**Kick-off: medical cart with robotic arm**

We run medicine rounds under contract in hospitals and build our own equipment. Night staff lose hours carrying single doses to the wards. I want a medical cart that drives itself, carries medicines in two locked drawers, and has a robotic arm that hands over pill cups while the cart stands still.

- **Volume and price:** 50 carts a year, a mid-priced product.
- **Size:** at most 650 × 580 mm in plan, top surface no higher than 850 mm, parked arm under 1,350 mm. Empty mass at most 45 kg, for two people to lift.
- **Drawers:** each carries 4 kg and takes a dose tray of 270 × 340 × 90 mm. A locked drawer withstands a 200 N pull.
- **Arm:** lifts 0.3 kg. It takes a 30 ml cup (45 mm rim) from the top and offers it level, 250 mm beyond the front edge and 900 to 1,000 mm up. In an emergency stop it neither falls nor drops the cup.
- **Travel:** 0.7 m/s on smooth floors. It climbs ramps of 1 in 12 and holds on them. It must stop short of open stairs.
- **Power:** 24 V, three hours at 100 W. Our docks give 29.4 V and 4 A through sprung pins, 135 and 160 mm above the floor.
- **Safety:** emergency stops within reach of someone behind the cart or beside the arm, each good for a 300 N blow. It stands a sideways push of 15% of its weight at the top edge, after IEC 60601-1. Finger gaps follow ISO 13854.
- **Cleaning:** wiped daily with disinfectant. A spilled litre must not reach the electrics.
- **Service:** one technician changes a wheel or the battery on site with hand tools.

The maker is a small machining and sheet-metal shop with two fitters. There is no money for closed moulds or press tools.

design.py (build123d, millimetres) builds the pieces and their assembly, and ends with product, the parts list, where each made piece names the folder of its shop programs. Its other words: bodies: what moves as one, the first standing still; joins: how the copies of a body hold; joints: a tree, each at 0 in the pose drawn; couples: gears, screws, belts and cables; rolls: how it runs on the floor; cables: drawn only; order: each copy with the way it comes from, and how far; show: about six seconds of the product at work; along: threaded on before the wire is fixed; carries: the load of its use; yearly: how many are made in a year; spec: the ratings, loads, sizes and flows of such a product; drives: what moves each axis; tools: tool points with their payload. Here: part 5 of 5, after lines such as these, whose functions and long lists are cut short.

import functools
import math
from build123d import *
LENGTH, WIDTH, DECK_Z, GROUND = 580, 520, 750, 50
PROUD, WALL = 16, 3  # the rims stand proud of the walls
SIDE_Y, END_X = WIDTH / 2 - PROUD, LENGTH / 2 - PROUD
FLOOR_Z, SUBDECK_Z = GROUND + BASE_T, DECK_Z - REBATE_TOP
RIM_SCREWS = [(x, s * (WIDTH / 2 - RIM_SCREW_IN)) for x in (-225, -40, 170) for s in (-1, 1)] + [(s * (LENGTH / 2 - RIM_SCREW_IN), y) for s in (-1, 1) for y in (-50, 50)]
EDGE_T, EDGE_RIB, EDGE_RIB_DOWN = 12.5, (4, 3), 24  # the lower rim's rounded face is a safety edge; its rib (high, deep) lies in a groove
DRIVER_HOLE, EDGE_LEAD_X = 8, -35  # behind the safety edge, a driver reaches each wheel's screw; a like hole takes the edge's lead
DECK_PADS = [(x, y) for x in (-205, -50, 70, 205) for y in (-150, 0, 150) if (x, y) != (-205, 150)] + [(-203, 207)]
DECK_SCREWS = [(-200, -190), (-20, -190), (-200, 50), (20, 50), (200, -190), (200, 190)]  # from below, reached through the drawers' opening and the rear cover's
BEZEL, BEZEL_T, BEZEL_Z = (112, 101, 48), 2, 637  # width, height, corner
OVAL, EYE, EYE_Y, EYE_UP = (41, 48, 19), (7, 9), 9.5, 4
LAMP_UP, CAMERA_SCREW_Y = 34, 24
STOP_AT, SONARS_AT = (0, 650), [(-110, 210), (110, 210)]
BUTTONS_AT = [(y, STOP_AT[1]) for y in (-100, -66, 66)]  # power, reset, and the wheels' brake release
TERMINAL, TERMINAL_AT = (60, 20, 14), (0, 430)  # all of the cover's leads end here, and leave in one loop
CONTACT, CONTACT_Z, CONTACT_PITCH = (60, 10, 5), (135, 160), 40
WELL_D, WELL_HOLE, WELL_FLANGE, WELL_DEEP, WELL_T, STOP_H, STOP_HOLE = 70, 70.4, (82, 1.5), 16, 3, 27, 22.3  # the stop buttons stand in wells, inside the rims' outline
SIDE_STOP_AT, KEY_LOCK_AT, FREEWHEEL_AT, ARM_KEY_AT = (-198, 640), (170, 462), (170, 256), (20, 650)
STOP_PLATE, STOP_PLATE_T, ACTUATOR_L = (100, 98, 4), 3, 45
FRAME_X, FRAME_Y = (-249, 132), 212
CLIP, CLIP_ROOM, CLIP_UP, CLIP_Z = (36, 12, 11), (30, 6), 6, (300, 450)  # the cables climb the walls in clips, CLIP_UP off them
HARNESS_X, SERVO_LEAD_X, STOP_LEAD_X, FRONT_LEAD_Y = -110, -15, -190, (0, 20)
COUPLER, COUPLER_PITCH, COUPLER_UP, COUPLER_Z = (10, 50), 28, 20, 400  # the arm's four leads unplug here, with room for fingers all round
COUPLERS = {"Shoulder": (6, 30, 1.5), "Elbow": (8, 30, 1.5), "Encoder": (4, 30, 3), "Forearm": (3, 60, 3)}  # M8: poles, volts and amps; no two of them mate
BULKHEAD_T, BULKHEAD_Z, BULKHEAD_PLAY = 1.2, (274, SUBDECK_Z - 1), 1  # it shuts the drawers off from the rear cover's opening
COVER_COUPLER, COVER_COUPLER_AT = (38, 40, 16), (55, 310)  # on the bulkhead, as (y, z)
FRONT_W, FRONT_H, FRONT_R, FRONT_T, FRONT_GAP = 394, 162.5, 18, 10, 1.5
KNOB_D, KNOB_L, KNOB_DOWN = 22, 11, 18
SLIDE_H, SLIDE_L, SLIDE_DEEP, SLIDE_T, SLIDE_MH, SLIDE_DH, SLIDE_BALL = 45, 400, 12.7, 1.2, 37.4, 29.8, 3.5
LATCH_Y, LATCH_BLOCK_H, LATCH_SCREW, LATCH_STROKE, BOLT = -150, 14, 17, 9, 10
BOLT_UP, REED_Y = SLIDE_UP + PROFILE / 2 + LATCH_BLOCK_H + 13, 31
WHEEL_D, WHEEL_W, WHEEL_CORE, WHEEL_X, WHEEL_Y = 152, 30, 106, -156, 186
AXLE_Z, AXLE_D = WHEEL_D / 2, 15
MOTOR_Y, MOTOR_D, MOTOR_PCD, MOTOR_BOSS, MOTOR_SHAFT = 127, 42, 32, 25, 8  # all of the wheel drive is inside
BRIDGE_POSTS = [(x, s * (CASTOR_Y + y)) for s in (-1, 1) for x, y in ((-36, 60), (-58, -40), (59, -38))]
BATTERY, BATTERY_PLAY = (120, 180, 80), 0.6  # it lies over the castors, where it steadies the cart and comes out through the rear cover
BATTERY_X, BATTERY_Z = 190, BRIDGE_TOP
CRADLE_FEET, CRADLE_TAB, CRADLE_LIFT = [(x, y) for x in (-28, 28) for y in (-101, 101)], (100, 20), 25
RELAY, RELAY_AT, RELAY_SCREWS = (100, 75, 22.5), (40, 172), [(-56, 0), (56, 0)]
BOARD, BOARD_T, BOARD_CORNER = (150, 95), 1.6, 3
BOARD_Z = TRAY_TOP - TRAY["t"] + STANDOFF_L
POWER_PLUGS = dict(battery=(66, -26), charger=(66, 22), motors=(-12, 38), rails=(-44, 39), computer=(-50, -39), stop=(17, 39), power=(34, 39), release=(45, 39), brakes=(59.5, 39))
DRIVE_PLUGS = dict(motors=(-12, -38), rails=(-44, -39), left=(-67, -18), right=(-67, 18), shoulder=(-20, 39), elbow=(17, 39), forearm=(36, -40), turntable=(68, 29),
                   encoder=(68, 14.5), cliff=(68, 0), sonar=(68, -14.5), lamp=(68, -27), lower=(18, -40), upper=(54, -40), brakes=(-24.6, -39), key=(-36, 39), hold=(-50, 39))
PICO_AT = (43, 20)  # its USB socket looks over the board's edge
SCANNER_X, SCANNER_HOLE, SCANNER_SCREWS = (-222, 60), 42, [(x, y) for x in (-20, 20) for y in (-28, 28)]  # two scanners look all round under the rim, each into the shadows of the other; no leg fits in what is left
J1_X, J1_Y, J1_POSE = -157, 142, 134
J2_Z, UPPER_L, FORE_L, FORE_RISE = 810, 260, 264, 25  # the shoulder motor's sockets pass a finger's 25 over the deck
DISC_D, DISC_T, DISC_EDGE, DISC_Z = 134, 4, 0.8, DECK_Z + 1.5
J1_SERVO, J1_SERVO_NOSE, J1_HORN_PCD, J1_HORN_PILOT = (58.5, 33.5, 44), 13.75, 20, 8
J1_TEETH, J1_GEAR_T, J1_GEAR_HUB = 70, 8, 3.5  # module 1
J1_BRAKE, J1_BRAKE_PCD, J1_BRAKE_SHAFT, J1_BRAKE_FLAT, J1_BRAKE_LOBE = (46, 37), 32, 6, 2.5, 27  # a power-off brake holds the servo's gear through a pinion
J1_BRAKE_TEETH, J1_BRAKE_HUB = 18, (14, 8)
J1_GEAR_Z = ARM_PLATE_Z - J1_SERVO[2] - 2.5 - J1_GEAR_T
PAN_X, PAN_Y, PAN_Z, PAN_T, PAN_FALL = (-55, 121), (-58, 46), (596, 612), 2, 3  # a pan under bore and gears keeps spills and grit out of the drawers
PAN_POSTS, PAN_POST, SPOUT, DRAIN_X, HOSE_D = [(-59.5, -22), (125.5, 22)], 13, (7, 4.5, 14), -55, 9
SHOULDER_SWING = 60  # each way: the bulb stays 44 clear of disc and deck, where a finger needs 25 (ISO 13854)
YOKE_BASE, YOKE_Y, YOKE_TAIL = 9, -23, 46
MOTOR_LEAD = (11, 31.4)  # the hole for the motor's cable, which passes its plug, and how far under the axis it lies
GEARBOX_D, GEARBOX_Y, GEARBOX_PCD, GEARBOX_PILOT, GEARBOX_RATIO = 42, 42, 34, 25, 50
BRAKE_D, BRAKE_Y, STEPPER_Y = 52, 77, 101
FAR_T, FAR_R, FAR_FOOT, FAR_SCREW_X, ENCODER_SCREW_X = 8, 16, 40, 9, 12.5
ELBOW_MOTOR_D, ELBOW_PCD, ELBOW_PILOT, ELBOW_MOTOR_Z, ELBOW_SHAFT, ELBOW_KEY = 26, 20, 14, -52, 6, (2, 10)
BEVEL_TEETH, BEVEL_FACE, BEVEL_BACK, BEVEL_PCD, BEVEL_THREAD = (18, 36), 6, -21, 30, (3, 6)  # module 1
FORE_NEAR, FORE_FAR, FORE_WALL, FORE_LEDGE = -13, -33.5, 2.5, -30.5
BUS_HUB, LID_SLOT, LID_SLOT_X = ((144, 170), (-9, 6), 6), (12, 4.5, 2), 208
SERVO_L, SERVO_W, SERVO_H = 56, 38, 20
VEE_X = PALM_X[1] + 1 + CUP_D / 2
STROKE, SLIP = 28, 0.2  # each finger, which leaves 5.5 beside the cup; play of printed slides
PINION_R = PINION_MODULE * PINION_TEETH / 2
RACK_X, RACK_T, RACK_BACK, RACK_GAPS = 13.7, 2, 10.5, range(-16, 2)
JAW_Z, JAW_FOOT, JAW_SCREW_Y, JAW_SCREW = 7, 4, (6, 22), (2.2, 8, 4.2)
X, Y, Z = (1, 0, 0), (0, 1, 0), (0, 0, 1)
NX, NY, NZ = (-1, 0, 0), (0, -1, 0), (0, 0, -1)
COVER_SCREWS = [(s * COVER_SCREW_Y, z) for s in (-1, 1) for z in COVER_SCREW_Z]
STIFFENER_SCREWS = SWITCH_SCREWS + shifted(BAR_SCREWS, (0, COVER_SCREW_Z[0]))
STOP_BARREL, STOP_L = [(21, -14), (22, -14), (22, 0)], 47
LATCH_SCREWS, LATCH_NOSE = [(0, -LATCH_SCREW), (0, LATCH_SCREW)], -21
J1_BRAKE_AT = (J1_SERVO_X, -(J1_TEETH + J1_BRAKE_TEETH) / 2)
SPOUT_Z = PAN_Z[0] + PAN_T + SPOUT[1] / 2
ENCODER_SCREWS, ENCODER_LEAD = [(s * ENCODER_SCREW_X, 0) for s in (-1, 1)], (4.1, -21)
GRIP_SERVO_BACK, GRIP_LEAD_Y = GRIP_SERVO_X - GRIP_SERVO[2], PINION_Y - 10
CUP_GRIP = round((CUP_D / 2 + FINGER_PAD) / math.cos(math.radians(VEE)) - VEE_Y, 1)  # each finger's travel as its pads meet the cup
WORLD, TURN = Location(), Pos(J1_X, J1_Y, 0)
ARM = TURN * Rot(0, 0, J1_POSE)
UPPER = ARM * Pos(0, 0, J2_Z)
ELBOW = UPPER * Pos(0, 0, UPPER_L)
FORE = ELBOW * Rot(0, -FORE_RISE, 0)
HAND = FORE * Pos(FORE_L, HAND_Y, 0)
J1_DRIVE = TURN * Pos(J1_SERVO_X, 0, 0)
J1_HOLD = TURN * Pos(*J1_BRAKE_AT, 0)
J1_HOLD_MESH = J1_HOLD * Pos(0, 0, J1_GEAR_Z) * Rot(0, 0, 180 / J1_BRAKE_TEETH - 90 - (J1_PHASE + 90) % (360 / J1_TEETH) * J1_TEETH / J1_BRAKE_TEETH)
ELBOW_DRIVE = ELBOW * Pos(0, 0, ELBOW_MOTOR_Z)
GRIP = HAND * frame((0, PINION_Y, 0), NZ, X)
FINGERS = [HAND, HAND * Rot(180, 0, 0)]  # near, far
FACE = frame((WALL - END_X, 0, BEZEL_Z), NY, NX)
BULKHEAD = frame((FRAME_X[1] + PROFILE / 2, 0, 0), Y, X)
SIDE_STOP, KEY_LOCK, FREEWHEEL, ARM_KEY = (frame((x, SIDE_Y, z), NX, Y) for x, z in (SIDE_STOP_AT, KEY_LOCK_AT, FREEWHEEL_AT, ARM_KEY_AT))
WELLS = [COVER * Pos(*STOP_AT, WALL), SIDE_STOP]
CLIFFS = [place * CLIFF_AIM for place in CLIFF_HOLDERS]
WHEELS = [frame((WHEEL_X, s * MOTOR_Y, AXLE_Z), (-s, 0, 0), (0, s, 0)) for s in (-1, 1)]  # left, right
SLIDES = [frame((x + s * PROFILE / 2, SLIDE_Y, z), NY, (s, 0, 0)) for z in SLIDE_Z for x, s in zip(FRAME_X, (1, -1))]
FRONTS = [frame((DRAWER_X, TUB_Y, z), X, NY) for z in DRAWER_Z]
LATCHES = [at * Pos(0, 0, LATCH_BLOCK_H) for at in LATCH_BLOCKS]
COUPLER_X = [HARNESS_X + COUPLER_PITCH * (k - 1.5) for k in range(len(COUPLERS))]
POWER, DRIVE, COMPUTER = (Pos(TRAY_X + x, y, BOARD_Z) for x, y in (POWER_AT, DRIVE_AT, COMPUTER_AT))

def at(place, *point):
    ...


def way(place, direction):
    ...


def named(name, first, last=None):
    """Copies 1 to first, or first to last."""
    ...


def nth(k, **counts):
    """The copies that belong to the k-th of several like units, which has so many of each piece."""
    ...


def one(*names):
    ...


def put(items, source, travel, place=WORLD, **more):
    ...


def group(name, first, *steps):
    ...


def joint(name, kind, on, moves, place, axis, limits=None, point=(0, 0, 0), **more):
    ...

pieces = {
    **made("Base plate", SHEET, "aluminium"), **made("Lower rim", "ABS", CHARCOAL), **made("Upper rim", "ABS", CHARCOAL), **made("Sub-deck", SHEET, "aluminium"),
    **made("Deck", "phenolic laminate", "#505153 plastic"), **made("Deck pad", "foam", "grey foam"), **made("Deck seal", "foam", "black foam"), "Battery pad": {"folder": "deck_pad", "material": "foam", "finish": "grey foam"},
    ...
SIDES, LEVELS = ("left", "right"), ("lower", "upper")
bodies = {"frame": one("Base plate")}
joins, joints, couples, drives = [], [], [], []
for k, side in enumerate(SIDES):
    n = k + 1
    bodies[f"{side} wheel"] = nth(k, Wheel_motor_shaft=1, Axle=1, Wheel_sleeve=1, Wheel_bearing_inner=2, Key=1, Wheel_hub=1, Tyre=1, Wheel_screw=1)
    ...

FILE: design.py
for k, level in enumerate(LEVELS):
    n = k + 1
    bodies[f"{level} slide"], bodies[f"{level} rear slide"], bodies[f"{level} bolt"] = nth(2 * k, Middle_rail=1), nth(2 * k + 1, Middle_rail=1), nth(k, Latch_bolt=1)
    bodies[f"{level} drawer"] = nth(k, Drawer_tub=1, Drawer_liner=1, Drawer_rail=2, Tub_screw=6, Tub_nut=6, Tub_rivet=4, Drawer_front=1, Front_insert=4, Front_screw=4, Knob=1, Knob_screw=1, Drawer_magnet=1, Warning_label=1)
    # Each drawer comes out 400: 200 on the middle rails, and 200 more on its own. It drags both middle rails along; here each has a joint of its own
    # Only one drawer opens at a time, which keeps the loaded cart upright to 15 degrees; the joints leave this interlock out
    unlocked, travel, track = {f"{level} bolt": LATCH_STROKE}, [0, SLIDE_L / 2], (0, 0, SLIDE_DEEP / 2)
    joints += [joint(f"{level} bolt", "slide", "frame", f"{level} bolt", LATCHES[k], X, [0, LATCH_STROKE], (LATCH_NOSE, 0, 13)),
               joint(f"{level} slide", "slide", "frame", f"{level} slide", SLIDES[2 * k], X, travel, track, after=unlocked),
               joint(f"{level} drawer", "slide", f"{level} slide", f"{level} drawer", SLIDES[2 * k], X, travel, track, after=unlocked),
               joint(f"{level} rear slide", "slide", "frame", f"{level} rear slide", SLIDES[2 * k + 1], X, travel, track, after={**unlocked, f"{level} slide": SLIDE_L / 2})]
    drives.append({"joint": f"{level} bolt", "by": [f"Latch-{n}", f"Latch bolt-{n}"], "rated": 5, "peak": 10, "speed": 100, "brake": False})
    joins += [[nut, f"Drawer tub-{n}", "press"] for nut in nth(k, Tub_nut=6)] + [[insert, f"Drawer front-{n}", "press"] for insert in nth(k, Front_insert=4)]  # clinched, and melted in
    joins += [[f"Drawer magnet-{n}", f"Drawer tub-{n}", "glue"], [f"Drawer switch-{n}", f"Latch block-{n}", "glue"], [f"Drawer liner-{n}", f"Drawer tub-{n}", "rests"], [f"Warning label-{n}", f"Drawer front-{n}", "glue"]]

bodies |= {
    "turntable drive": one("Turntable horn", "Servo gear") + named("Servo gear screw", 4),
    "turntable brake": one("Turntable brake shaft", "Brake pinion", "Brake pinion set screw"),
    "turret": one("Spindle", "Turntable sleeve", "Spindle gear", "Turntable", "Yoke", "Shoulder gearbox", "Shoulder brake", "Brake flange", "Stepper flange", "Stepper stator", "Stepper cap", "Motor hood", "Far cheek",
                  "Shoulder bearing outer", "Shoulder encoder", "Cable bush")
              + nth(0, Turntable_bearing_inner=2, Locating_pin=3, Spindle_gear_screw=4, Yoke_screw=4, Gearbox_screw=4, Stepper_screw=4, Far_cheek_screw=2, Encoder_screw=2),
    "shoulder rotor": one("Stepper rotor", "Shoulder input", "Coupling set screw"),
    "upper arm": one("Shoulder hub", "Shoulder shaft", "Hub set screw", "Stub axle", "Shoulder magnet", "Shoulder bearing inner", "Spine", "Front shell", "Rear shell",
                     "Rear shell screw", "Elbow head", "Elbow gearbox", "Elbow motor", "Elbow brake", "Elbow motor encoder", "Elbow pin", "Pin liner", "Elbow circlip", "Elbow magnet", "Elbow motor mount", "Spine bush")
                 + nth(0, Spine_screw=2, Shell_insert=4, Shell_screw=4, Elbow_motor_screw=4, Head_screw=2, Elbow_pin_screw=4, Elbow_bearing_inner=2, Pinion_bearing_outer=2),
    "elbow drive": one("Elbow motor shaft", "Bevel pinion", "Pinion circlip") + named("Pinion bearing inner", 2),
    "forearm": one("Forearm", "Bevel gear", "Elbow spacer", "Elbow encoder", "Forearm lid", "Plug cover", "Bus hub", "Plug cover screw", "Wrist fairing", "Wrist servo back", "Wrist servo middle",
                   "Wrist servo front", "Wrist pin") + nth(0, Elbow_bearing_outer=2, Bevel_gear_screw=4, Lid_screw=3, Fairing_insert=2, Fairing_screw=2, Wrist_servo_screw=4),
    "hand": one("Palm", "Wrist horn", "Horn centre screw", "Wrist bush", "Grip servo", "Palm lid") + nth(0, Horn_screw=2, Palm_screw=2),
    "grip drive": one("Grip servo shaft", "Grip pinion"),
    "near finger": one("Near finger", "Near rack") + nth(0, Finger_pad=2, Jaw_screw=2), "far finger": one("Far finger", "Far rack") + nth(1, Finger_pad=2, Jaw_screw=2),
}

AHEAD, BEND, GRIP_RATE = 180 - J1_POSE, 90 - FORE_RISE, math.radians(PINION_R)
joints += [
    joint("turntable", "hinge", "frame", "turret", TURN, Z, [AHEAD - 150, AHEAD + 150], (0, 0, DISC_Z)),
    joint("turntable drive", "hinge", "frame", "turntable drive", J1_DRIVE, Z, point=(0, 0, J1_GEAR_Z)),
    joint("turntable brake", "hinge", "frame", "turntable brake", J1_HOLD, Z, point=(0, 0, J1_GEAR_Z)),
    joint("shoulder", "hinge", "turret", "upper arm", UPPER, Y, [-SHOULDER_SWING, SHOULDER_SWING]),
    joint("shoulder rotor", "hinge", "turret", "shoulder rotor", UPPER, Y, point=(0, STEPPER_Y, 0)),
    joint("elbow", "hinge", "upper arm", "forearm", ELBOW, Y, [-BEND - 120, 120 - BEND]),
    joint("elbow drive", "hinge", "upper arm", "elbow drive", ELBOW_DRIVE, Z),
    joint("wrist", "hinge", "forearm", "hand", HAND, Y, [-80, 80]),
    joint("gripper", "slide", "hand", "near finger", HAND, Y, [0, STROKE], (RACK_X + RACK_T / 2, 0, -JAW_Z)),  # both fingers move, so it opens 56
    joint("grip drive", "hinge", "hand", "grip drive", GRIP, Z, point=(0, 0, RACK_X)),
    joint("far finger", "slide", "hand", "far finger", HAND, NY, [0, STROKE], (RACK_X + RACK_T / 2, 0, JAW_Z)),
]
couples += [
    {"follows": "turntable drive", "drive": "turntable", "ratio": -1, "between": one("Servo gear", "Spindle gear")},
    {"follows": "turntable brake", "drive": "turntable drive", "ratio": -J1_TEETH / J1_BRAKE_TEETH, "between": one("Brake pinion", "Servo gear")},
    {"follows": "shoulder rotor", "drive": "shoulder", "ratio": GEARBOX_RATIO, "between": one("Shoulder input", "Shoulder shaft"), "unit": True},
    {"follows": "elbow drive", "drive": "elbow", "ratio": -BEVEL_TEETH[1] / BEVEL_TEETH[0], "between": one("Bevel pinion", "Bevel gear")},
    {"follows": "grip drive", "drive": "gripper", "ratio": 1 / GRIP_RATE, "between": one("Grip pinion", "Near rack")},
    {"follows": "far finger", "drive": "grip drive", "ratio": GRIP_RATE, "between": one("Far rack", "Grip pinion")},
]
drives += [
    {"joint": "turntable", "by": one("Turntable servo", "Turntable horn"), "rated": 2, "peak": 6, "speed": 60, "brake": True},  # the brake holds 0.5 x 70 / 18 = 1.9 N m; a stop asks 1.2 of the loaded arm
    {"joint": "shoulder", "by": one("Stepper stator", "Stepper rotor"), "rated": 8, "peak": 14, "speed": 40, "brake": True},  # set to 1 A: 0.25 N m at 330 rpm and 0.37 at rest, 50:1, 75%
    {"joint": "elbow", "by": one("Elbow gearbox", "Elbow motor shaft"), "rated": 3.5, "peak": 3.5, "speed": 60, "brake": True},  # 2 N m, 2:1, 90%; its bridge gives no more, which is 140 N at the ledge
    {"joint": "wrist", "by": one("Wrist servo front", "Wrist horn"), "rated": 0.5, "peak": 2, "speed": 90, "brake": False},
    {"joint": "gripper", "by": one("Grip servo", "Grip servo shaft"), "rated": 10, "peak": 25, "speed": 15, "brake": False},  # 0.1 N m on two racks at 3.6, 73% in the slots
]
joins += [[pad, "Sub-deck-1", "glue"] for pad in named("Deck pad", len(DECK_PADS))]  # foam, adhesive on its underside only
joins += [[nut, "Deck-1", "glue"] for nut in named("Deck nut", len(DECK_SCREWS))] + [[well, plate, "glue"] for well in named("Castor well", 2) for plate in one("Base plate", "Castor bridge")]
joins += [[post, "Board tray-1", "press"] for post in named("Board standoff", 12) + named("Computer standoff", 4)]  # clinched
joins += [[insert, "Front shell-1", "press"] for insert in named("Shell insert", 4)] + [[insert, "Wrist fairing-1", "press"] for insert in named("Fairing insert", 2)]  # melted in
joins += [[ring_, "Spindle-1", "press"] for ring_ in named("Turntable bearing inner", 2)]  # k6; the outer rings are shut in
joins += [[ring_, "Elbow head-1", "press"] for ring_ in named("Pinion bearing outer", 2)]  # M7, against the land between them
joins += [[f"{name} bearing inner-{n}", f"{seat}-1", "glue"] for n in (1, 2) for name, seat in (("Elbow", "Elbow pin"), ("Pinion", "Bevel pinion"))]  # slid on with retaining compound
joins += [[pin, f"{seat}-1", "press"] for pin, seat in zip(named("Locating pin", 3), ("Spindle", "Spindle", "Yoke"))] + [[nut, "Bulkhead-1", "press"] for nut in named("Bulkhead nut", 4)]
ARM_COUPLERS = one(*(f"{name} coupler" for name in COUPLERS))
joins += [[clip, "Far wall-1", "glue"] for clip in named("Cable clip", 5) + ARM_COUPLERS] + [[clip, "Front panel-1", "glue"] for clip in named("Cable clip", 6, 7)]
joins += [[*one(a, b), kind] for a, b, kind in (
    ("Battery pad", "Battery cradle", "glue"), ("Sensor bezel", "Front panel", "glue"), ("Camera face", "Front panel", "glue"), ("Status lamp", "Sensor bezel", "glue"), ("Stop well", "Rear cover", "glue"),
    ("Stop pin", "Turntable housing", "press"), ("Turntable seal", "Turntable housing", "press"), ("Turntable circlip", "Turntable housing", "snap"), ("Elbow circlip", "Elbow pin", "snap"),
    ("Stub axle", "Shoulder hub", "press"), ("Shoulder magnet", "Stub axle", "glue"), ("Shoulder bearing outer", "Far cheek", "press"),
    ("Shoulder bearing inner", "Stub axle", "press"), ("Spine", "Elbow head", "glue"), ("Pinion circlip", "Bevel pinion", "snap"), ("Elbow magnet", "Elbow pin", "glue"),
    ("Elbow encoder", "Forearm", "glue"), ("Bus hub", "Forearm", "glue"), ("Wrist bush", "Palm", "press"), ("Grip pinion", "Grip servo shaft", "glue"),
    ("Cable bush", "Far cheek", "glue"), ("Pin liner", "Elbow pin", "glue"), ("Spine bush", "Spine", "glue"), ("Motor hood", "Stepper stator", "glue"), ("Cover terminal", "Rear cover", "glue"), ("Cover coupler", "Bulkhead", "glue"))]
joins += [["Nut strip-1", "Drawer wall-1", "glue"], ["Nut strip-2", "Far wall-1", "glue"]]
joins += [[pad, f"{name} finger-1", "glue"] for k, name in enumerate(("Near", "Far")) for pad in nth(k, Finger_pad=2)]

order = [{"put": one("Base plate")}]
for k, (side, place) in enumerate(zip(SIDES, WHEELS)):
    bearings = [nth(2 * k + i, Wheel_bearing_outer=1, Wheel_bearing_inner=1) for i in (0, 1)]
    order += [
        group(f"{side} motor", nth(k, Wheel_gearbox=1, Wheel_motor=1, Wheel_brake=1, Wheel_encoder=1, Wheel_motor_shaft=1), put(nth(k, Motor_plate=1), Z, 30, place), put(nth(k, Motor_screw=4), Z, 30, place)),
        group(f"{side} drive", nth(k, Axle=1),
              *(put(items, source, travel, place) for items, source, travel in (
                  (bearings[0], Z, 80), (nth(k, Wheel_sleeve=1, Wheel_spacer=1), Z, 70), (bearings[1], Z, 50), (nth(k, Bearing_block=1), Z, 80), (f"@{side} motor", NZ, 30),
                  (nth(k, Motor_plate_screw=4), NZ, 20), (nth(k, Key=1), Y, 20)))),
        put(f"@{side} drive", Z, 80), put(nth(k, Block_bolt=4), NZ, 25),
        {"put": nth(k, Wheel_hub=1, Tyre=1), "path": [way(place, (0, 0, 26)), [0, 0, -120]]},  # as a wheel is changed: up through its slot, and on to the axle
        put(nth(k, Wheel_screw=1), Z, 40, place), put(nth(k, Wheel_box=1), Z, 110), put(nth(k, Wheel_box_screw=2), NZ, 20)]
for k, place in enumerate(CLIFFS):
    order += [group(f"floor sensor {k + 1}", nth(k, Cliff_holder=1), put(nth(k, Cliff_sensor=1), Z, 50, place), put(nth(k, Cliff_sensor_nut=1), NZ, 30, place))]
order += [
    put("Lower rim", Z, 120), put(named("Lower rim screw", len(RIM_SCREWS)), NZ, 25), {"put": one("Safety edge"), "in_place": "wound"},
    group("castors", one("Castor bridge"), *(put(nth(k, Castor_plate=1, Castor_fork=1, Castor_wheel=1), NZ, 60) for k in range(2)), put(named("Castor bolt", 8), NZ, 14), put(named("Castor nut", 8), Z, 15)),
    put(named("Castor well", 2) + named("Castor spacer", len(BRIDGE_POSTS)), Z, 50), put("@castors", Z, 110),
    put(named("Bridge screw", len(BRIDGE_POSTS)), NZ, 70), put(named("Bridge nut", len(BRIDGE_POSTS)), Z, 20),
    *(group(f"foot {k + 1}", nth(k, **{"Anti-tip_foot": 1}), put([f"Foot nut-{k + 1}"], Z, 30)) for k in range(2)), put("@foot 1", NZ, 30), put("@foot 2", NZ, 30), put(named("Foot nut", 3, 4), Z, 25),
    put("@floor sensor 1", Z, 40), put("@floor sensor 2", Z, 40), put(named("Cliff holder screw", 4), NZ, 20),
    put(named("Laser scanner", 2), Z, 40), put(named("Scanner screw", 8), Z, 25), put("Safety relay", Z, 40), put(named("Relay screw", 2), Z, 30),
    group("tray", one("Board tray"), put(named("Board standoff", 12) + named("Computer standoff", 4), NZ, 15), put(one("Power board", "Drive board", "Computer"), Z, 20),
          put(named("Board screw", 12) + named("Computer screw", 4), Z, 20)),
    put("@tray", Z, 110), put(named("Tray screw", 4), Z, 20),
    put(named("Upright", 4), Z, 120), put(named("Foot screw", 4), NZ, 25), put("Stop plate nut", Z, 120)]
for k in range(2):
    order += [group(f"shelf rail {k + 1}", nth(k, Side_rail=1), put([f"Shelf nut-{k + 1}"], NX, 70), put([f"Shelf nut-{k + 3}"], X, 70)), put(f"@shelf rail {k + 1}", (0, 2 * k - 1, 0), 60)]
order += [put(named("Side rail screw", 2), NX, 45), put(named("Side rail screw", 5, 6), X, 45), put("Spill shelf", Z, 480), put(named("Shelf screw", 4), Z, 20),
          group("stop rail", ["Side rail-4"], put(["Stop plate nut-3"], NX, 90), put(["Stop plate nut-2"], NX, 30)), put(["Side rail-3"], Z, 60), put("@stop rail", Z, 60),
          put(named("Side rail screw", 3, 4), NX, 45), put(named("Side rail screw", 7, 8), X, 45), put("Stop plate", Y, 10), put(named("Stop plate screw", 3), Y, 15)]
for k, place in enumerate(SLIDES):
    steps = [put([nut], NX, 410, place) for nut in nth(k, Slide_nut=3)] + [put(nth(k, Cabinet_rail=1, Middle_rail=1), Z, 20, place), put(nth(k, Slide_screw=3), Z, 20, place)]
    if k % 2:
        steps += [put([nut], NY, 90) for nut in nth(k // 2, Latch_nut=2)[::-1]]
        steps += [put(nth(k // 2, Latch_block=1), Z, 20), put(nth(k // 2, Drawer_switch=1), X, 30), put(nth(k // 2, Latch=1, Latch_bolt=1), Z, 30), put(nth(k // 2, Latch_screw=2), Z, 30)]
    order += [group(f"slide rail {k + 1}", nth(k, Cross_rail=1), *steps), put(f"@slide rail {k + 1}", Z, 60, place)]
order += [
    put(named("Cross rail screw", 4), NY, 45), put(named("Cross rail screw", 5, 8), Y, 45),
    group("spindle", one("Spindle"), put(["Locating pin-1"], NZ, 15), put(["Locating pin-2"], Z, 15)),
    group("turntable", one("Turntable housing"), put("Stop pin", NZ, 15), put(nth(0, Turntable_bearing_outer=1, Turntable_bearing_inner=1), Z, 80), put(one("Turntable spacer", "Turntable sleeve"), Z, 80),
          put(nth(1, Turntable_bearing_outer=1, Turntable_bearing_inner=1), Z, 25), put("Turntable circlip", Z, 15), put("Turntable seal", Z, 15), put("@spindle", Z, 100),
          put("Spindle gear", NZ, 20), put(named("Spindle gear screw", 4), NZ, 30)),
    *(group(f"top rail {k + 1}", nth(k, Top_rail=1), *(put([nut], Y, 140) for nut in nth(k, Arm_plate_nut=2))) for k in range(2)),
    group("arm mount", one("Arm plate"), put("@turntable", NZ, 60), put(named("Housing screw", 4), NZ, 20), put(one("Turntable servo", "Turntable horn"), NZ, 60),
          put(named("Turntable servo screw", 4), Z, 20), put("Servo gear", NZ, 20), put(named("Servo gear screw", 4), NZ, 20),
          {"put": one("Turntable brake", "Turntable brake shaft"), "path": [[0, 0, -5], [0, -60, 0]]}, put(named("Turntable brake screw", 3), Z, 20),
          put("Brake pinion", NZ, 25), put("Brake pinion set screw", X, 15, J1_HOLD_MESH), put("Drip pan", NZ, 120), put(named("Pan screw", 2), NZ, 125),
          put("@top rail 1", Z, 30), put("@top rail 2", Z, 30), put(named("Arm plate screw", 4), NZ, 20)),
    put("@arm mount", Z, 90),
    group("bulkhead", one("Bulkhead"), put(named("Bulkhead nut", 4) + one("Cover coupler"), X, 15)), put("@bulkhead", X, 30), put(named("Bulkhead screw", 4), NX, 35),
    group("far wall", one("Far wall"), put(["Nut strip-2"], NX, 10), put(named("Cable clip", 5), NY, 10), put(one("Key lock", "Freewheel knob"), Y, 50), put(named("Actuator nut", 2), NY, 50)),
    put("@far wall", Z, 700), put(["Stop well-2"], Y, 25), put(["Stop button-2"], Y, 70), {"put": ["Stop button nut-2"], "path": [[0, -45, 0], [6, 0, 0], [0, -450, 0]]},
    put("Arm key switch", Y, 60), put(["Actuator nut-3"], NY, 50), put(ARM_COUPLERS, NY, 40),
    group("front", one("Front panel"), put("Sensor bezel", Z, 10, FACE), put("Status lamp", NZ, 15, FACE), put("Camera face", NZ, 15, FACE), put("Camera", NZ, 15, FACE),
          put(named("Camera screw", 2), NZ, 15, FACE), put(named("Cable clip", 6, 7), X, 10)),
    put("@front", Z, 700),
    group("drawer wall", one("Drawer wall"), put(["Nut strip-1"], NX, 10)), put("@drawer wall", Z, 700),
    put(named("Post", 2), Z, 700), put("Upper rim", Z, 60), put("Sub-deck", Z, 30), put(named("Top screw", 4), Z, 45), put(named("Upper rim screw", len(RIM_SCREWS)), Z, 20),
    put(named("Deck pad", len(DECK_PADS)), Z, 20), put("Deck seal", Z, 20),
    group("deck", one("Deck"), put(named("Deck nut", len(DECK_SCREWS)), NZ, 10)), put("@deck", Z, 20),
    {"put": named("Deck screw", 4), "path": [[0, 0, -140], [0, -330, 0]]}, *({"put": [f"Deck screw-{n}"], "path": [[0, 0, -60], [0, s * 100, 0], [120, 0, 0]]} for n, s in ((5, 1), (6, -1))),
    put("Turntable", Z, 20), group("yoke", one("Yoke"), put(["Locating pin-3"], NY, 15, UPPER)), put("@yoke", Z, 20), put(named("Yoke screw", 4), Z, 30),
    group("shoulder drive", one("Shoulder gearbox", "Shoulder brake", "Brake flange", "Shoulder shaft", "Shoulder input"),
          put(one("Stepper flange", "Stepper stator", "Stepper cap", "Stepper rotor"), Y, 30, UPPER), put(named("Stepper screw", 4), Y, 45, UPPER), put("Coupling set screw", NZ, 30)),
    put("@shoulder drive", Y, 50, UPPER), put(named("Gearbox screw", 4), NY, 20, UPPER),
    group("hub", one("Shoulder hub"), put("Stub axle", NY, 20, UPPER), put("Shoulder magnet", NY, 10, UPPER)), put("@hub", NY, 30, UPPER), put("Hub set screw", Z, 20),
    group("far cheek", one("Far cheek"), put(one("Shoulder bearing outer", "Shoulder bearing inner"), Y, 10, UPPER), put("Cable bush", NY, 10, UPPER)), put("@far cheek", NY, 20, UPPER),
    put(named("Far cheek screw", 2), NY, 20, UPPER), put("Shoulder encoder", NY, 10, UPPER), put(named("Encoder screw", 2), NY, 15, UPPER),
    group("elbow motor", one("Elbow gearbox", "Elbow motor", "Elbow brake", "Elbow motor encoder", "Elbow motor shaft"), put("Elbow motor mount", Z, 30), put(named("Elbow motor screw", 4), Z, 25)),
    group("spine", one("Elbow head"), put(nth(0, Pinion_bearing_outer=1, Pinion_bearing_inner=1), Z, 45), put(nth(1, Pinion_bearing_outer=1, Pinion_bearing_inner=1), NZ, 25),
          put("Bevel pinion", Z, 60), put("Pinion circlip", NZ, 20), put("Spine", NZ, 20), put("@elbow motor", NZ, 230), put(["Head screw-1"], NX, 15, UPPER), put(["Head screw-2"], X, 15, UPPER),
          put("Spine bush", NY, 10, UPPER), put("Elbow pin", NY, 15, UPPER), put(named("Elbow pin screw", 4), Y, 15, UPPER), put("Pin liner", NY, 55, UPPER)),
    put("@spine", Z, 40), put(named("Spine screw", 2), X, 15, UPPER),
    put("Rear shell", NY, 50, UPPER), put("Rear shell screw", NY, 30, UPPER),
    group("front shell", one("Front shell"), put(named("Shell insert", 4), NY, 10, UPPER)), {"put": ["@front shell"], "path": [way(UPPER, move) for move in ((0, 9, 0), (0, 0, 10), (0, 40, 0))]}, put(named("Shell screw", 4), NY, 30, UPPER), put("Motor hood", Z, 70),
    group("fairing", one("Wrist fairing"), put(named("Fairing insert", 2), NY, 10, FORE)),
    group("forearm", one("Forearm"), put(nth(1, Elbow_bearing_outer=1, Elbow_bearing_inner=1), Y, 20, FORE), put("Elbow spacer", Y, 20, FORE),
          put(nth(0, Elbow_bearing_outer=1, Elbow_bearing_inner=1), Y, 20, FORE), put("Bevel gear", Y, 20, FORE), put(named("Bevel gear screw", 4), NY, 25, FORE), put("Elbow encoder", NY, 10, FORE),
          put(one("Wrist servo back", "Wrist servo middle", "Wrist servo front", "Wrist horn"), Y, 20, FORE), put(named("Wrist servo screw", 4), NY, 15, FORE),
          put("@fairing", Y, 30, FORE), put(named("Fairing screw", 2), NY, 25, FORE), put("Bus hub", NY, 25, FORE), put("Plug cover", Y, 15, FORE), put("Plug cover screw", Y, 10, FORE)),
    put("@forearm", NY, 40, FORE), put("Elbow circlip", NY, 10, FORE), put("Elbow magnet", NY, 10, FORE), put("Forearm lid", NY, 10, FORE), put(named("Lid screw", 3), NY, 10, FORE),
    *(group(f"{name.lower()} finger", one(f"{name} finger"), *(put([pad], NY, 15, FINGERS[k]) for pad in nth(k, Finger_pad=2)), put(f"{name} rack", NX, 10, HAND), put(nth(k, Jaw_screw=2), NX, 12, HAND))
      for k, name in enumerate(("Near", "Far"))),
    group("hand", one("Palm"), put("Wrist bush", NY, 10, HAND), put("@near finger", Y, 100, HAND), put("@far finger", NY, 100, HAND)),
    put("@hand", X, 30, HAND), put(one("Horn centre screw") + named("Horn screw", 2), Y, 15, HAND), put("Wrist pin", NY, 15, HAND),
    group("grip servo", one("Grip servo", "Grip servo shaft"), put("Grip pinion", X, 10, HAND)), put("@grip servo", NX, 15, HAND), put("Palm lid", NX, 15, HAND), put(named("Palm screw", 2), NX, 15, HAND)]
for k, level in enumerate(LEVELS):
    order += [
        group(f"{level} front", nth(k, Drawer_front=1), put(nth(k, Front_insert=4), Y, 10), put(nth(k, Knob=1), NY, 10), put(nth(k, Knob_screw=1), Y, 20), put(nth(k, Warning_label=1), NY, 10)),
        group(f"{level} drawer", nth(k, Drawer_tub=1), *(step for i, out in enumerate((NX, X)) for step in (
            put(nth(2 * k + i, Tub_nut=3) + nth(2 * k + i, Tub_rivet=2), (-out[0], 0, 0), 10), put(nth(2 * k + i, Drawer_rail=1), out, 10), put(nth(2 * k + i, Tub_screw=3), out, 20))),
            put(nth(k, Drawer_magnet=1), NX, 10), put(f"@{level} front", NY, 10), put(nth(k, Front_screw=4), Y, 10), put(nth(k, Drawer_liner=1), Z, 130)),
        put(f"@{level} drawer", NY, 440, aside={f"Latch bolt-{k + 1}": [LATCH_STROKE, 0, 0]})]
order += [
    put("Battery", X, 180), group("cradle", one("Battery cradle"), put("Battery pad", NZ, 90)), {"put": ["@cradle"], "path": [[0, 0, CRADLE_LIFT], [180, 0, 0]]}, put(named("Cradle screw", 4), Z, 20),
    group("rear cover", one("Rear cover"), put(one("Switch plate", "Dock bar"), NX, 10), put(named("Stiffener screw", len(STIFFENER_SCREWS)), X, 15),
          put(named("Charging contact", 2), X, 10), put(named("Contact screw", 4), NX, 15), put("Stop well", X, 25),
          put(one("Stop button", "Power button", "Reset button", "Brake release button") + named("Ultrasonic sensor", 2), X, 70), put(one("Stop button nut") + named("Panel nut", 5), NX, 55), put("Cover terminal", NX, 10),
          put("@floor sensor 3", NX, 20), put("@floor sensor 4", NX, 20), put(named("Cliff holder screw", 5, 8), X, 20)),
    put("@rear cover", X, 90), put(named("Cover screw", len(COVER_SCREWS)), X, 20)]


def run(body, place, points, r):
    """Stations along straight runs between the points, with bends of radius r."""
    points = [Vector(p) for p in points]
    ways = [(b - a).normalized() for a, b in zip(points, points[1:])]
    stations = [(points[0], ways[0])]
    for corner, u, v in zip(points[1:], ways, ways[1:]):
        tangent = r * math.tan(math.radians(u.get_angle(v)) / 2)
        stations += [(corner - u * tangent, u), (corner + v * tangent, v)]
    return [[body, at(place, *point), way(place, direction)] for point, direction in stations + [(points[-1], ways[-1])]]


def cable(d, *legs, finish="black rubber", bend=3.2):
    return {"d": d, "finish": finish, "through": [station for leg in legs for station in run(*leg, bend * d)]}


def ribbon(*legs):
    """A servo lead: three wires side by side."""
    return [cable(1, *((body, place * Pos(0, 0, 1.05 * k), points) for body, place, points in legs), finish=f"{colour} plastic") for k, colour in zip((-1, 0, 1), ("black", "red", "white"))]


def plug(board, name, high, along=0):
    """Up from a socket of a board."""
    x, y = (POWER_PLUGS if board is POWER else DRIVE_PLUGS)[name]
    foot = at(board, x + along, y, BOARD_T)
    return [foot, (*foot[:2], high)]


def usb(x, level, high):
    """Down to a socket of the computer."""
    socket = Vector(at(COMPUTER, x, 44.5, BOARD_T + 4 + 8 * level))
    turn = socket + Vector(0, 26 - 8 * level, 0)
    return [(turn.X, turn.Y, high), turn, socket]


def fixed(d, *points, **more):
    return cable(d, ("frame", WORLD, points), **more)


def rising(x, y, low, high):
    return [(x, y, low), (x, y, high)]


def bowden(*points):
    return fixed(4, *points, finish="grey plastic", bend=10)


def to_relay(k, high):
    """Down to the k-th terminal block of the safety relay."""
    return rising(RELAY_AT[0] + 18 * (k - 2), RELAY_AT[1], high, FLOOR_Z + RELAY[2])


def to_coupler(d, name, k):
    """From the drive board, and up between the frame and the far wall."""
    high, x = 190 + 6 * k, HARNESS_X + 7 * (k - 1.5)
    return fixed(d, *plug(DRIVE, name, high), *rising(x, HARNESS_Y, high, CLIP_Z[0] + 20), *rising(COUPLER_X[k], COUPLER_Y, COUPLER_Z - 20, COUPLER_Z))


def to_spindle(k, x, y):
    """From its coupler; it sags to its lowest over the drip pan, and goes up into the spindle's bore."""
    return "frame", WORLD, [*rising(COUPLER_X[k], COUPLER_Y, COUPLER_Z + COUPLER[1], 655 - 5 * k), *rising(*at(ARM, x, y, 0)[:2], 631 - 5 * k, J1_GEAR_Z - 6)]


def to_terminal(y, side):
    """Into the top (1) or the bottom (-1) of the rear cover's terminal block."""
    return rising(END_X - TERMINAL[2] / 2, TERMINAL_AT[0] + y, TERMINAL_AT[1] + 55 * side, TERMINAL_AT[1] + side * TERMINAL[1] / 2)


def from_cover_coupler(k, high):
    """Down from the fixed socket; the leads cross over the battery, higher than its cradle is lifted."""
    return rising(COVER_PLUG[0], COVER_PLUG[1] + 5 * (k - 3), COVER_PLUG[2] - COVER_COUPLER[1], high)


def behind(place, deep, x=0):
    """Out of the back of a unit in a wall: its end, and a point on the way."""
    return [at(place, x, 0, -deep), at(place, x, 0, -deep - 14)]


HARNESS_Y, REAR, LEAD_Y, UNDER = SIDE_Y - WALL - CLIP_UP, END_X + WALL, -19.5, -MOTOR_LEAD[1]
COUPLER_Y, COVER_PLUG = SIDE_Y - WALL - COUPLER_UP, at(BULKHEAD, COVER_COUPLER_AT[0], COVER_COUPLER_AT[1] + COVER_COUPLER[1] / 2, BULKHEAD_T + COVER_COUPLER[2] / 2)
FRONT_LEAD_X, LATCH_BACK, BOWDEN_Z = WALL - END_X + CLIP_UP, LATCH_NOSE + 50, FREEWHEEL_AT[1]

(HUB_IN, HUB_OUT), HUB_Y, HUB_Z = BUS_HUB[0], FORE_NEAR - FORE_WALL - BUS_HUB[2] / 2, (-5, 2)

# Rails. 24 V (21 to 29.4): battery, 15 A fuse, shunt and main relay K1 of the power board. Charging: 29.4 V, 4 A through a 5 A fuse, a diode and the same shunt.
#   Motor 24 V, 7 A and 13 A peak: through the stop relays K2 and K3 in series, and a soft start that keeps the capacitors' inrush off their contacts.
#   Brakes 24 V, 2 A fuse: from the motor rail through the safety relay's own third contact, so motors that still turn can't hold a brake open. The arm's two have a 1 A fuse besides.
#   12 V, 3 A: a step-down converter on the motor rail. 6 V and 5 V, 3 A each: step-down converters on 24 V, so the computer and the sensors stay awake, and the hand keeps hold of its cup.
#     The thin leads on 6 V and 5 V have fuses of 3 and 0.75 A.
#   Locks 24 V, 1 A fuse: ahead of the stop relays, so a stop doesn't lock the medicines in. The battery's lead and the motor rail's two wires are 2.5 mm2.
# Stop. Both stop buttons and the safety edge lie in series in both channels of the safety relay, and the freewheel knob's contact in one. It drops K2, K3 and all five brakes, and stays off until the reset button is pressed.
#   K2 and K3 are force-guided: the reset runs through an NC contact of each, on a pole that carries no motor current, so a welded one bars it. The brakes' rail wakes the wheel and stepper drivers and tells the Pico,
#   which then clears every move; wrist and gripper, 40 N and 25 N at most, stand still under power. The two scanners slow the cart, and stop it, before anything touches the edge, also as it turns on the spot.
#   With the cart stopped or off, the release button frees the wheels' brakes. The arm's take a key, beside the arm where the other hand holds it: to the left the shoulder's, to the right the elbow's, and only while it is held.
#   Without a battery, the freewheel knob pulls the wheels' brakes open and the key lock draws either drawer's bolt.
# Loads, with their driver on the drive board and their socket.
#   Wheel motors, 2.5 A and 4.8 A peak: a DRV8874 each; their brakes, 0.3 A, on the DRV8803 and their Hall encoders on the Pico; "left" and "right", 8 cores.
#   Shoulder stepper, set to 1 A: DRV8825, stopped when the shoulder's encoder lags; its brake on the DRV8803; "shoulder", 6 cores.
#   Elbow motor, limited to 0.45 A: DRV8871; its brake on the DRV8803, its Hall encoder on the Pico; "elbow", 8 cores.
#   Turntable servo, 12 V, 2.5 A peak, shoulder encoder, floor and range sensors: RS485 from the MAX3485; "turntable", "encoder", "cliff" and "sonar", 4 cores. The rear floor sensors hang on the range sensors.
#   Turntable brake, 0.25 A: straight on the brakes' rail, so it is open while the servo is live; "hold". The arm's key switch: "key", 3 cores.
#   Wrist servo, 2 A peak, grip servo, 0.5 A, and elbow encoder: 6 V and one serial wire from the Pico; "forearm", 3 cores, to the bus hub.
#   Drawer locks, 0.3 A: one MOSFET each, whose current returns through the other drawer's reed switch and bolt switch in series; a drawer counts as shut only when it is home and its bolt has dropped in.
#     The Pico reads both, and bars travel while one is open; "lower" and "upper".
#   Status lamp, 13 mA: from the motor rail's 5 V converter, so it is lit while the drives are live; "lamp".
#   Camera, both laser scanners and Pico: USB of the computer. Safety relay, power button and release button: "stop", "power" and "release" on the power board.
# The rear cover's leads end on its own terminal block. One cable of 16 cores (charger 2, stop button 4, sensors 4, three buttons 6) hangs from there in a loop that lets the cover come 250 off, and unplugs on the bulkhead.
# The arm's cables are held no higher than their couplers on the far wall: above them they twist with the turntable, and slide in the spindle as the shoulder swings.
#   The couplers' plugs pass the spindle and the spine's bush; the 6 x 3.5 plugs at the far ends of the encoder's and the forearm's leads pass the far cheek and the elbow pin.
cables = [
    fixed(8, *rising(BATTERY_X + 50, -72, BATTERY_Z + BATTERY[2], 250), *plug(POWER, "battery", 250)[::-1], finish="red rubber"),
    *(lead for k, (z, x, high, along, colour) in enumerate(((CONTACT_Z[0], 257, 222, -1.5, "black rubber"), (CONTACT_Z[1], 263, 226, 1.5, "red rubber")))
      for lead in (fixed(2.5, (END_X - 1.65, CONTACT_PITCH / 2, z), *rising(x, CONTACT_PITCH / 2, z, 320), *to_terminal(6 + 6 * k, -1), finish=colour),
                   fixed(2.5, *from_cover_coupler(k, high), *plug(POWER, "charger", high, along)[::-1], finish=colour))),
    fixed(8, (END_X - TERMINAL[2], *TERMINAL_AT), *rising(232, TERMINAL_AT[0], TERMINAL_AT[1], 275), *rising(178, TERMINAL_AT[0], 275, 385), (*COVER_PLUG[:2], 385), COVER_PLUG),  # the cover's service loop
    *(fixed(3.4, *plug(POWER, "motors", 184, along), *plug(DRIVE, "motors", 184, along)[::-1], finish=colour) for along, colour in ((-2.5, "black rubber"), (2.5, "red rubber"))),
    fixed(4, *plug(POWER, "rails", 186), *plug(DRIVE, "rails", 186)[::-1]),
    fixed(3, *plug(POWER, "brakes", 190), *plug(DRIVE, "brakes", 190)[::-1]),
    fixed(4, *plug(POWER, "computer", 195), *rising(*at(COMPUTER, -24.5, -28, 0)[:2], 195, BOARD_Z + BOARD_T + 8.5)),
    fixed(3.5, *(at(DRIVE, PICO_AT[0], BOARD[1] / 2 + y, z) for y, z in ((-1, 4), (30, 4), (30, 215 - BOARD_Z))), *usb(-1, 1, 215)),
    fixed(5, *plug(POWER, "stop", 226), *to_relay(2, 226)),
    fixed(4, at(WELLS[0], 0, 0, -WELL_DEEP - STOP_L), *rising(198, STOP_AT[0], STOP_AT[1], 570), *to_terminal(0, 1)),
    fixed(4, *from_cover_coupler(5, 244), *to_relay(3, 244)),
    fixed(4, (EDGE_LEAD_X, WIDTH / 2 - EDGE_T, AXLE_Z), *rising(EDGE_LEAD_X, 200, AXLE_Z, 120), *rising(RELAY_AT[0] - 36, RELAY_AT[1] + 14, 120, FLOOR_Z + RELAY[2])),
    fixed(4, at(SIDE_STOP, 10.5, 0, -WELL_DEEP - STOP_L + 10), *rising(-228, SIDE_Y - WELL_DEEP - STOP_L + 10, SIDE_STOP_AT[1], 590), *rising(STOP_LEAD_X, HARNESS_Y, 520, 172), (-60, 185, 172), *to_relay(0, 172)),
    *(fixed(3, (REAR - 30, y, z), *rising(228, y, z, 570), *to_terminal(y / 5, 1)) for y, z in BUTTONS_AT),
    fixed(3, *from_cover_coupler(6, 234), *to_relay(4, 234)),
    fixed(3, at(FREEWHEEL, 0, -7, -ACTUATOR_L), at(FREEWHEEL, 0, -7, -ACTUATOR_L - 13), (FREEWHEEL_AT[0], RELAY_AT[1] + 14, 140), (22, RELAY_AT[1] + 14, 140), (22, RELAY_AT[1] + 14, FLOOR_Z + RELAY[2])),
    *(fixed(3, *from_cover_coupler(k, high), *plug(board, name, high)[::-1]) for k, board, name, high in ((2, POWER, "release", 230), (3, POWER, "power", 234), (4, DRIVE, "sonar", 219))),
    *(fixed(3, (REAR - 36, y, z), (226, y, z), (226, y / 2, z + 50), *to_terminal(y / 5, -1)) for y, z in SONARS_AT),
    *(fixed(3, *behind(place, 30), (222, y, z + 110), (222, y, z + 4), (REAR - 36, y, z + 4)) for place, (y, z) in zip(CLIFFS[2:], SONARS_AT)),
    *(fixed(3, *plug(DRIVE, "cliff", 240, along), (*behind(place, 30)[1][:2], 240), *behind(place, 30)[::-1]) for along, place in zip((-1.6, 1.6), CLIFFS)),
    *(fixed(6, *plug(DRIVE, side, 214), *rising(WHEEL_X, s * (MOTOR_Y - 104), 214, AXLE_Z + 20)) for side, s in zip(SIDES, (-1, 1))),
    *(bowden(at(FREEWHEEL, x, 0, -ACTUATOR_L), (FREEWHEEL_AT[0] - x, lug[1], BOWDEN_Z), (*lug[:2], BOWDEN_Z), lug) for x, lug in zip((-4.5, 4.5), (at(place, 24, 6, -104) for place in WHEELS))),
    *(bowden(at(KEY_LOCK, 0, y, -ACTUATOR_L), at(KEY_LOCK, 0, y, -100), at(place, LATCH_BACK + 48, 0, 13), at(place, LATCH_BACK, 0, 13)) for y, place in zip((-4.5, 4.5), LATCHES)),
    *(fixed(3, *plug(DRIVE, level, high - 4 * k, along), (80 + 15 * k, -108, high - 4 * k), *rising(x + 6 * k, LATCH_Y + y, high - 4 * k, at(LATCHES[k], 0, 0, up)[2]), at(LATCHES[k], back, y, up))
      for k, level in enumerate(LEVELS) for high, along, x, y, back, up in ((200, -2.5, 173, -8, LATCH_BACK, 6), (208, 2.5, 155, REED_Y, 10, 13))),
    fixed(3.5, *rising(SCANNER_X[0], 0, FLOOR_Z + 20, 187), (-150, 90, 187), *usb(-19, 0, 187)),
    fixed(3.5, *rising(SCANNER_X[1], 0, FLOOR_Z + 20, 120), *rising(-122, 60, 120, 194), *usb(-1, 0, 194)),
    fixed(3.5, at(FACE, 0, EYE_UP, -11.5), *rising(-244, 0, BEZEL_Z + EYE_UP, 615), *rising(FRONT_LEAD_X, FRONT_LEAD_Y[0], 560, 228), *usb(-19, 1, 228)),
    fixed(3, at(FACE, 0, LAMP_UP, WALL - 5), at(FACE, 0, LAMP_UP, -20), at(FACE, -40, LAMP_UP, -20), *rising(FRONT_LEAD_X, FRONT_LEAD_Y[1], 580, 235), (-190, 8, 235), *plug(DRIVE, "lamp", 235)[::-1]),
    fixed(3.5, *plug(DRIVE, "turntable", 232), *rising(SERVO_LEAD_X, HARNESS_Y, 232, 640), *rising(SERVO_LEAD_X, J1_Y, 640, 692), at(J1_DRIVE, J1_SERVO[0] - J1_SERVO_NOSE, 0, 692)),
    fixed(3, *plug(DRIVE, "hold", 225), *rising(SERVO_LEAD_X + 6, HARNESS_Y, 225, 634), *rising(SERVO_LEAD_X + 6, J1_Y + J1_BRAKE_AT[1], 634, 695), at(J1_HOLD, J1_BRAKE[0] / 2, 0, 695)),
    fixed(3, *plug(DRIVE, "key", 219), *rising(SERVO_LEAD_X + 12, HARNESS_Y, 219, 610), (SERVO_LEAD_X + 12, SIDE_Y - ACTUATOR_L - 14, ARM_KEY_AT[1]), *behind(ARM_KEY, ACTUATOR_L)[::-1]),
    fixed(HOSE_D, (DRAIN_X, J1_Y + PAN_Y[1] + 2, SPOUT_Z), *rising(DRAIN_X, HARNESS_Y - 2, SPOUT_Z, 200), *rising(DRAIN_X, FRAME_Y, 120, GROUND - 4), finish="clear"),  # the drip pan's hose
    *(to_coupler(d, name, k) for k, (d, name) in enumerate(((4.5, "shoulder"), (4, "elbow"), (3, "encoder"), (3, "forearm")))),
    cable(4.5, to_spindle(0, 0, -6.5), ("turret", UPPER, [(0, -6.5, -74), (0, -6.5, UNDER), (0, BRAKE_Y + 2, UNDER)])),
    cable(4, ("turret", UPPER, [(0, BRAKE_Y + 10, UNDER), (0, STEPPER_Y + 9, UNDER)])),
    cable(3, to_spindle(2, -ENCODER_LEAD[0], 0),
          ("turret", UPPER, [(-ENCODER_LEAD[0], y, z) for y, z in ((0, -74), (0, ENCODER_LEAD[1]), (YOKE_Y - FAR_T - 7.5, ENCODER_LEAD[1]), (YOKE_Y - FAR_T - 7.5, -8))])),
    cable(4, to_spindle(1, 4.6, 5), ("turret", UPPER, [(4.6, 5, -74), (4.6, 5, -23), (4.6, -8, -23)]),
          ("upper arm", UPPER, [(9.5, LEAD_Y, 16), (9.5, LEAD_Y, 44), (0, -24, 58), (0, -3.5, 78.5), (0, -3.5, UPPER_L + ELBOW_MOTOR_Z - 116)])),
    cable(3, to_spindle(3, -7.4, 2), ("turret", UPPER, [(-7.4, 2, -74), (-7.4, 2, -23), (-7.4, -8, -23)]),
          ("upper arm", UPPER, [(-8.5, LEAD_Y, 16), (-8.5, LEAD_Y, 45), (-20, -8, 60), (-20, 8, 72), (-8, 20, 84), (0, 19.2, 94), (0, 19.2, 225), (0, 23, 240), (0, 23, UPPER_L), (0, 5, UPPER_L)]),
          ("forearm", FORE, [(0, -28, 0), (0, -39.6, 0), (26, -39.6, 0), (42, -25, -6.5), (122, HUB_Y, -6.5), (134, HUB_Y, HUB_Z[0]), (HUB_IN, HUB_Y, HUB_Z[0])])),
    *ribbon(("forearm", FORE, [(21, FORE_LEDGE - 1.9, 2.8), (30, FORE_LEDGE - 1.9, 3.5), (48, -25, 6), (128, HUB_Y, 6), (137, HUB_Y, HUB_Z[1]), (HUB_IN, HUB_Y, HUB_Z[1])])),
    *ribbon(("forearm", FORE, [(HUB_OUT, HUB_Y, HUB_Z[0]), (176, HUB_Y, HUB_Z[0]), (184, -22.5, -6), (FORE_L + SERVO_H / 2 - SERVO_L, -22.5, -6)])),
    *ribbon(("forearm", FORE, [(HUB_OUT, HUB_Y, HUB_Z[1]), (175, HUB_Y, HUB_Z[1]), (183, -22, 6), (192, -24, 6), (LID_SLOT_X - 6, -28, 0), (LID_SLOT_X + 12, -46, 0)]),
            ("hand", HAND, [(-20, -56, 0), (-10, GRIP_LEAD_Y, 0), (GRIP_SERVO_BACK, GRIP_LEAD_Y, 0)])),  # a free loop beside the wrist
]

product = {
    "name": "Medical cart with robotic arm",
    "yearly": 50,
    "pieces": pieces, "bodies": bodies, "joins": joins, "joints": joints, "couples": couples, "drives": drives, "cables": cables, "order": order,
    "tools": [{"on": "Palm-1", "at": at(HAND, VEE_X, 0, 0), "payload_kg": 0.3}],
    "rolls": {"along": [-1, 0, 0], "wheels": [[f"{side} {wheel}", f"{tread}-{k + 1}"] for k, side in enumerate(SIDES) for wheel, tread in (("wheel", "Tyre"), ("castor wheel", "Castor wheel"))]},
    "carries": [{"on": [tub], "newtons": 40} for tub in named("Drawer tub", 2)],
    "show": [
        {"move": {"roll": 250, "turntable": 180, "gripper": STROKE}, "seconds": 1.3},
        {"move": {"shoulder": 46, "elbow": 33, "wrist": -54}, "seconds": 0.8},
        {"move": {"shoulder": 53, "elbow": 18, "wrist": -46}, "seconds": 0.4},
        {"move": {"gripper": CUP_GRIP}, "seconds": 0.3},
        {"move": {"shoulder": 30, "elbow": 20, "wrist": -25}, "seconds": 0.5},
        {"move": {"turntable": AHEAD, "shoulder": 35, "elbow": 0, "wrist": -10, "upper bolt": LATCH_STROKE}, "seconds": 1.2},
        {"move": {"gripper": STROKE, "upper slide": 150, "upper rear slide": 150, "upper drawer": 150}, "seconds": 1.0},
        {"move": {"turntable": 0, "shoulder": 0, "wrist": 0, "gripper": 0, "upper slide": 0, "upper rear slide": 0, "upper drawer": 0}, "seconds": 1.0},
        {"move": {"upper bolt": 0}, "seconds": 0.1}],
    "spec": {"grams": 36000, "volts": 24, "watts": 100, "run_hours": 3,
             "loads": [*({"on": button, "newtons": 300, "way": way(well, NZ), "at": at(well, 0, 0, STOP_H - WELL_DEEP)} for button, well in zip(named("Stop button", 2), WELLS)),
                       {"on": "Knob-2", "newtons": 200, "way": [0, -1, 0], "at": at(FRONTS[1], 0, FRONT_H - KNOB_DOWN, FRONT_T + KNOB_L)},  # a try at forcing the lock, with the cart held
                       {"joint": "turntable", "newton_metres": 6}, {"joint": "shoulder", "newton_metres": 14}, {"joint": "elbow", "newton_metres": 5}]},
}
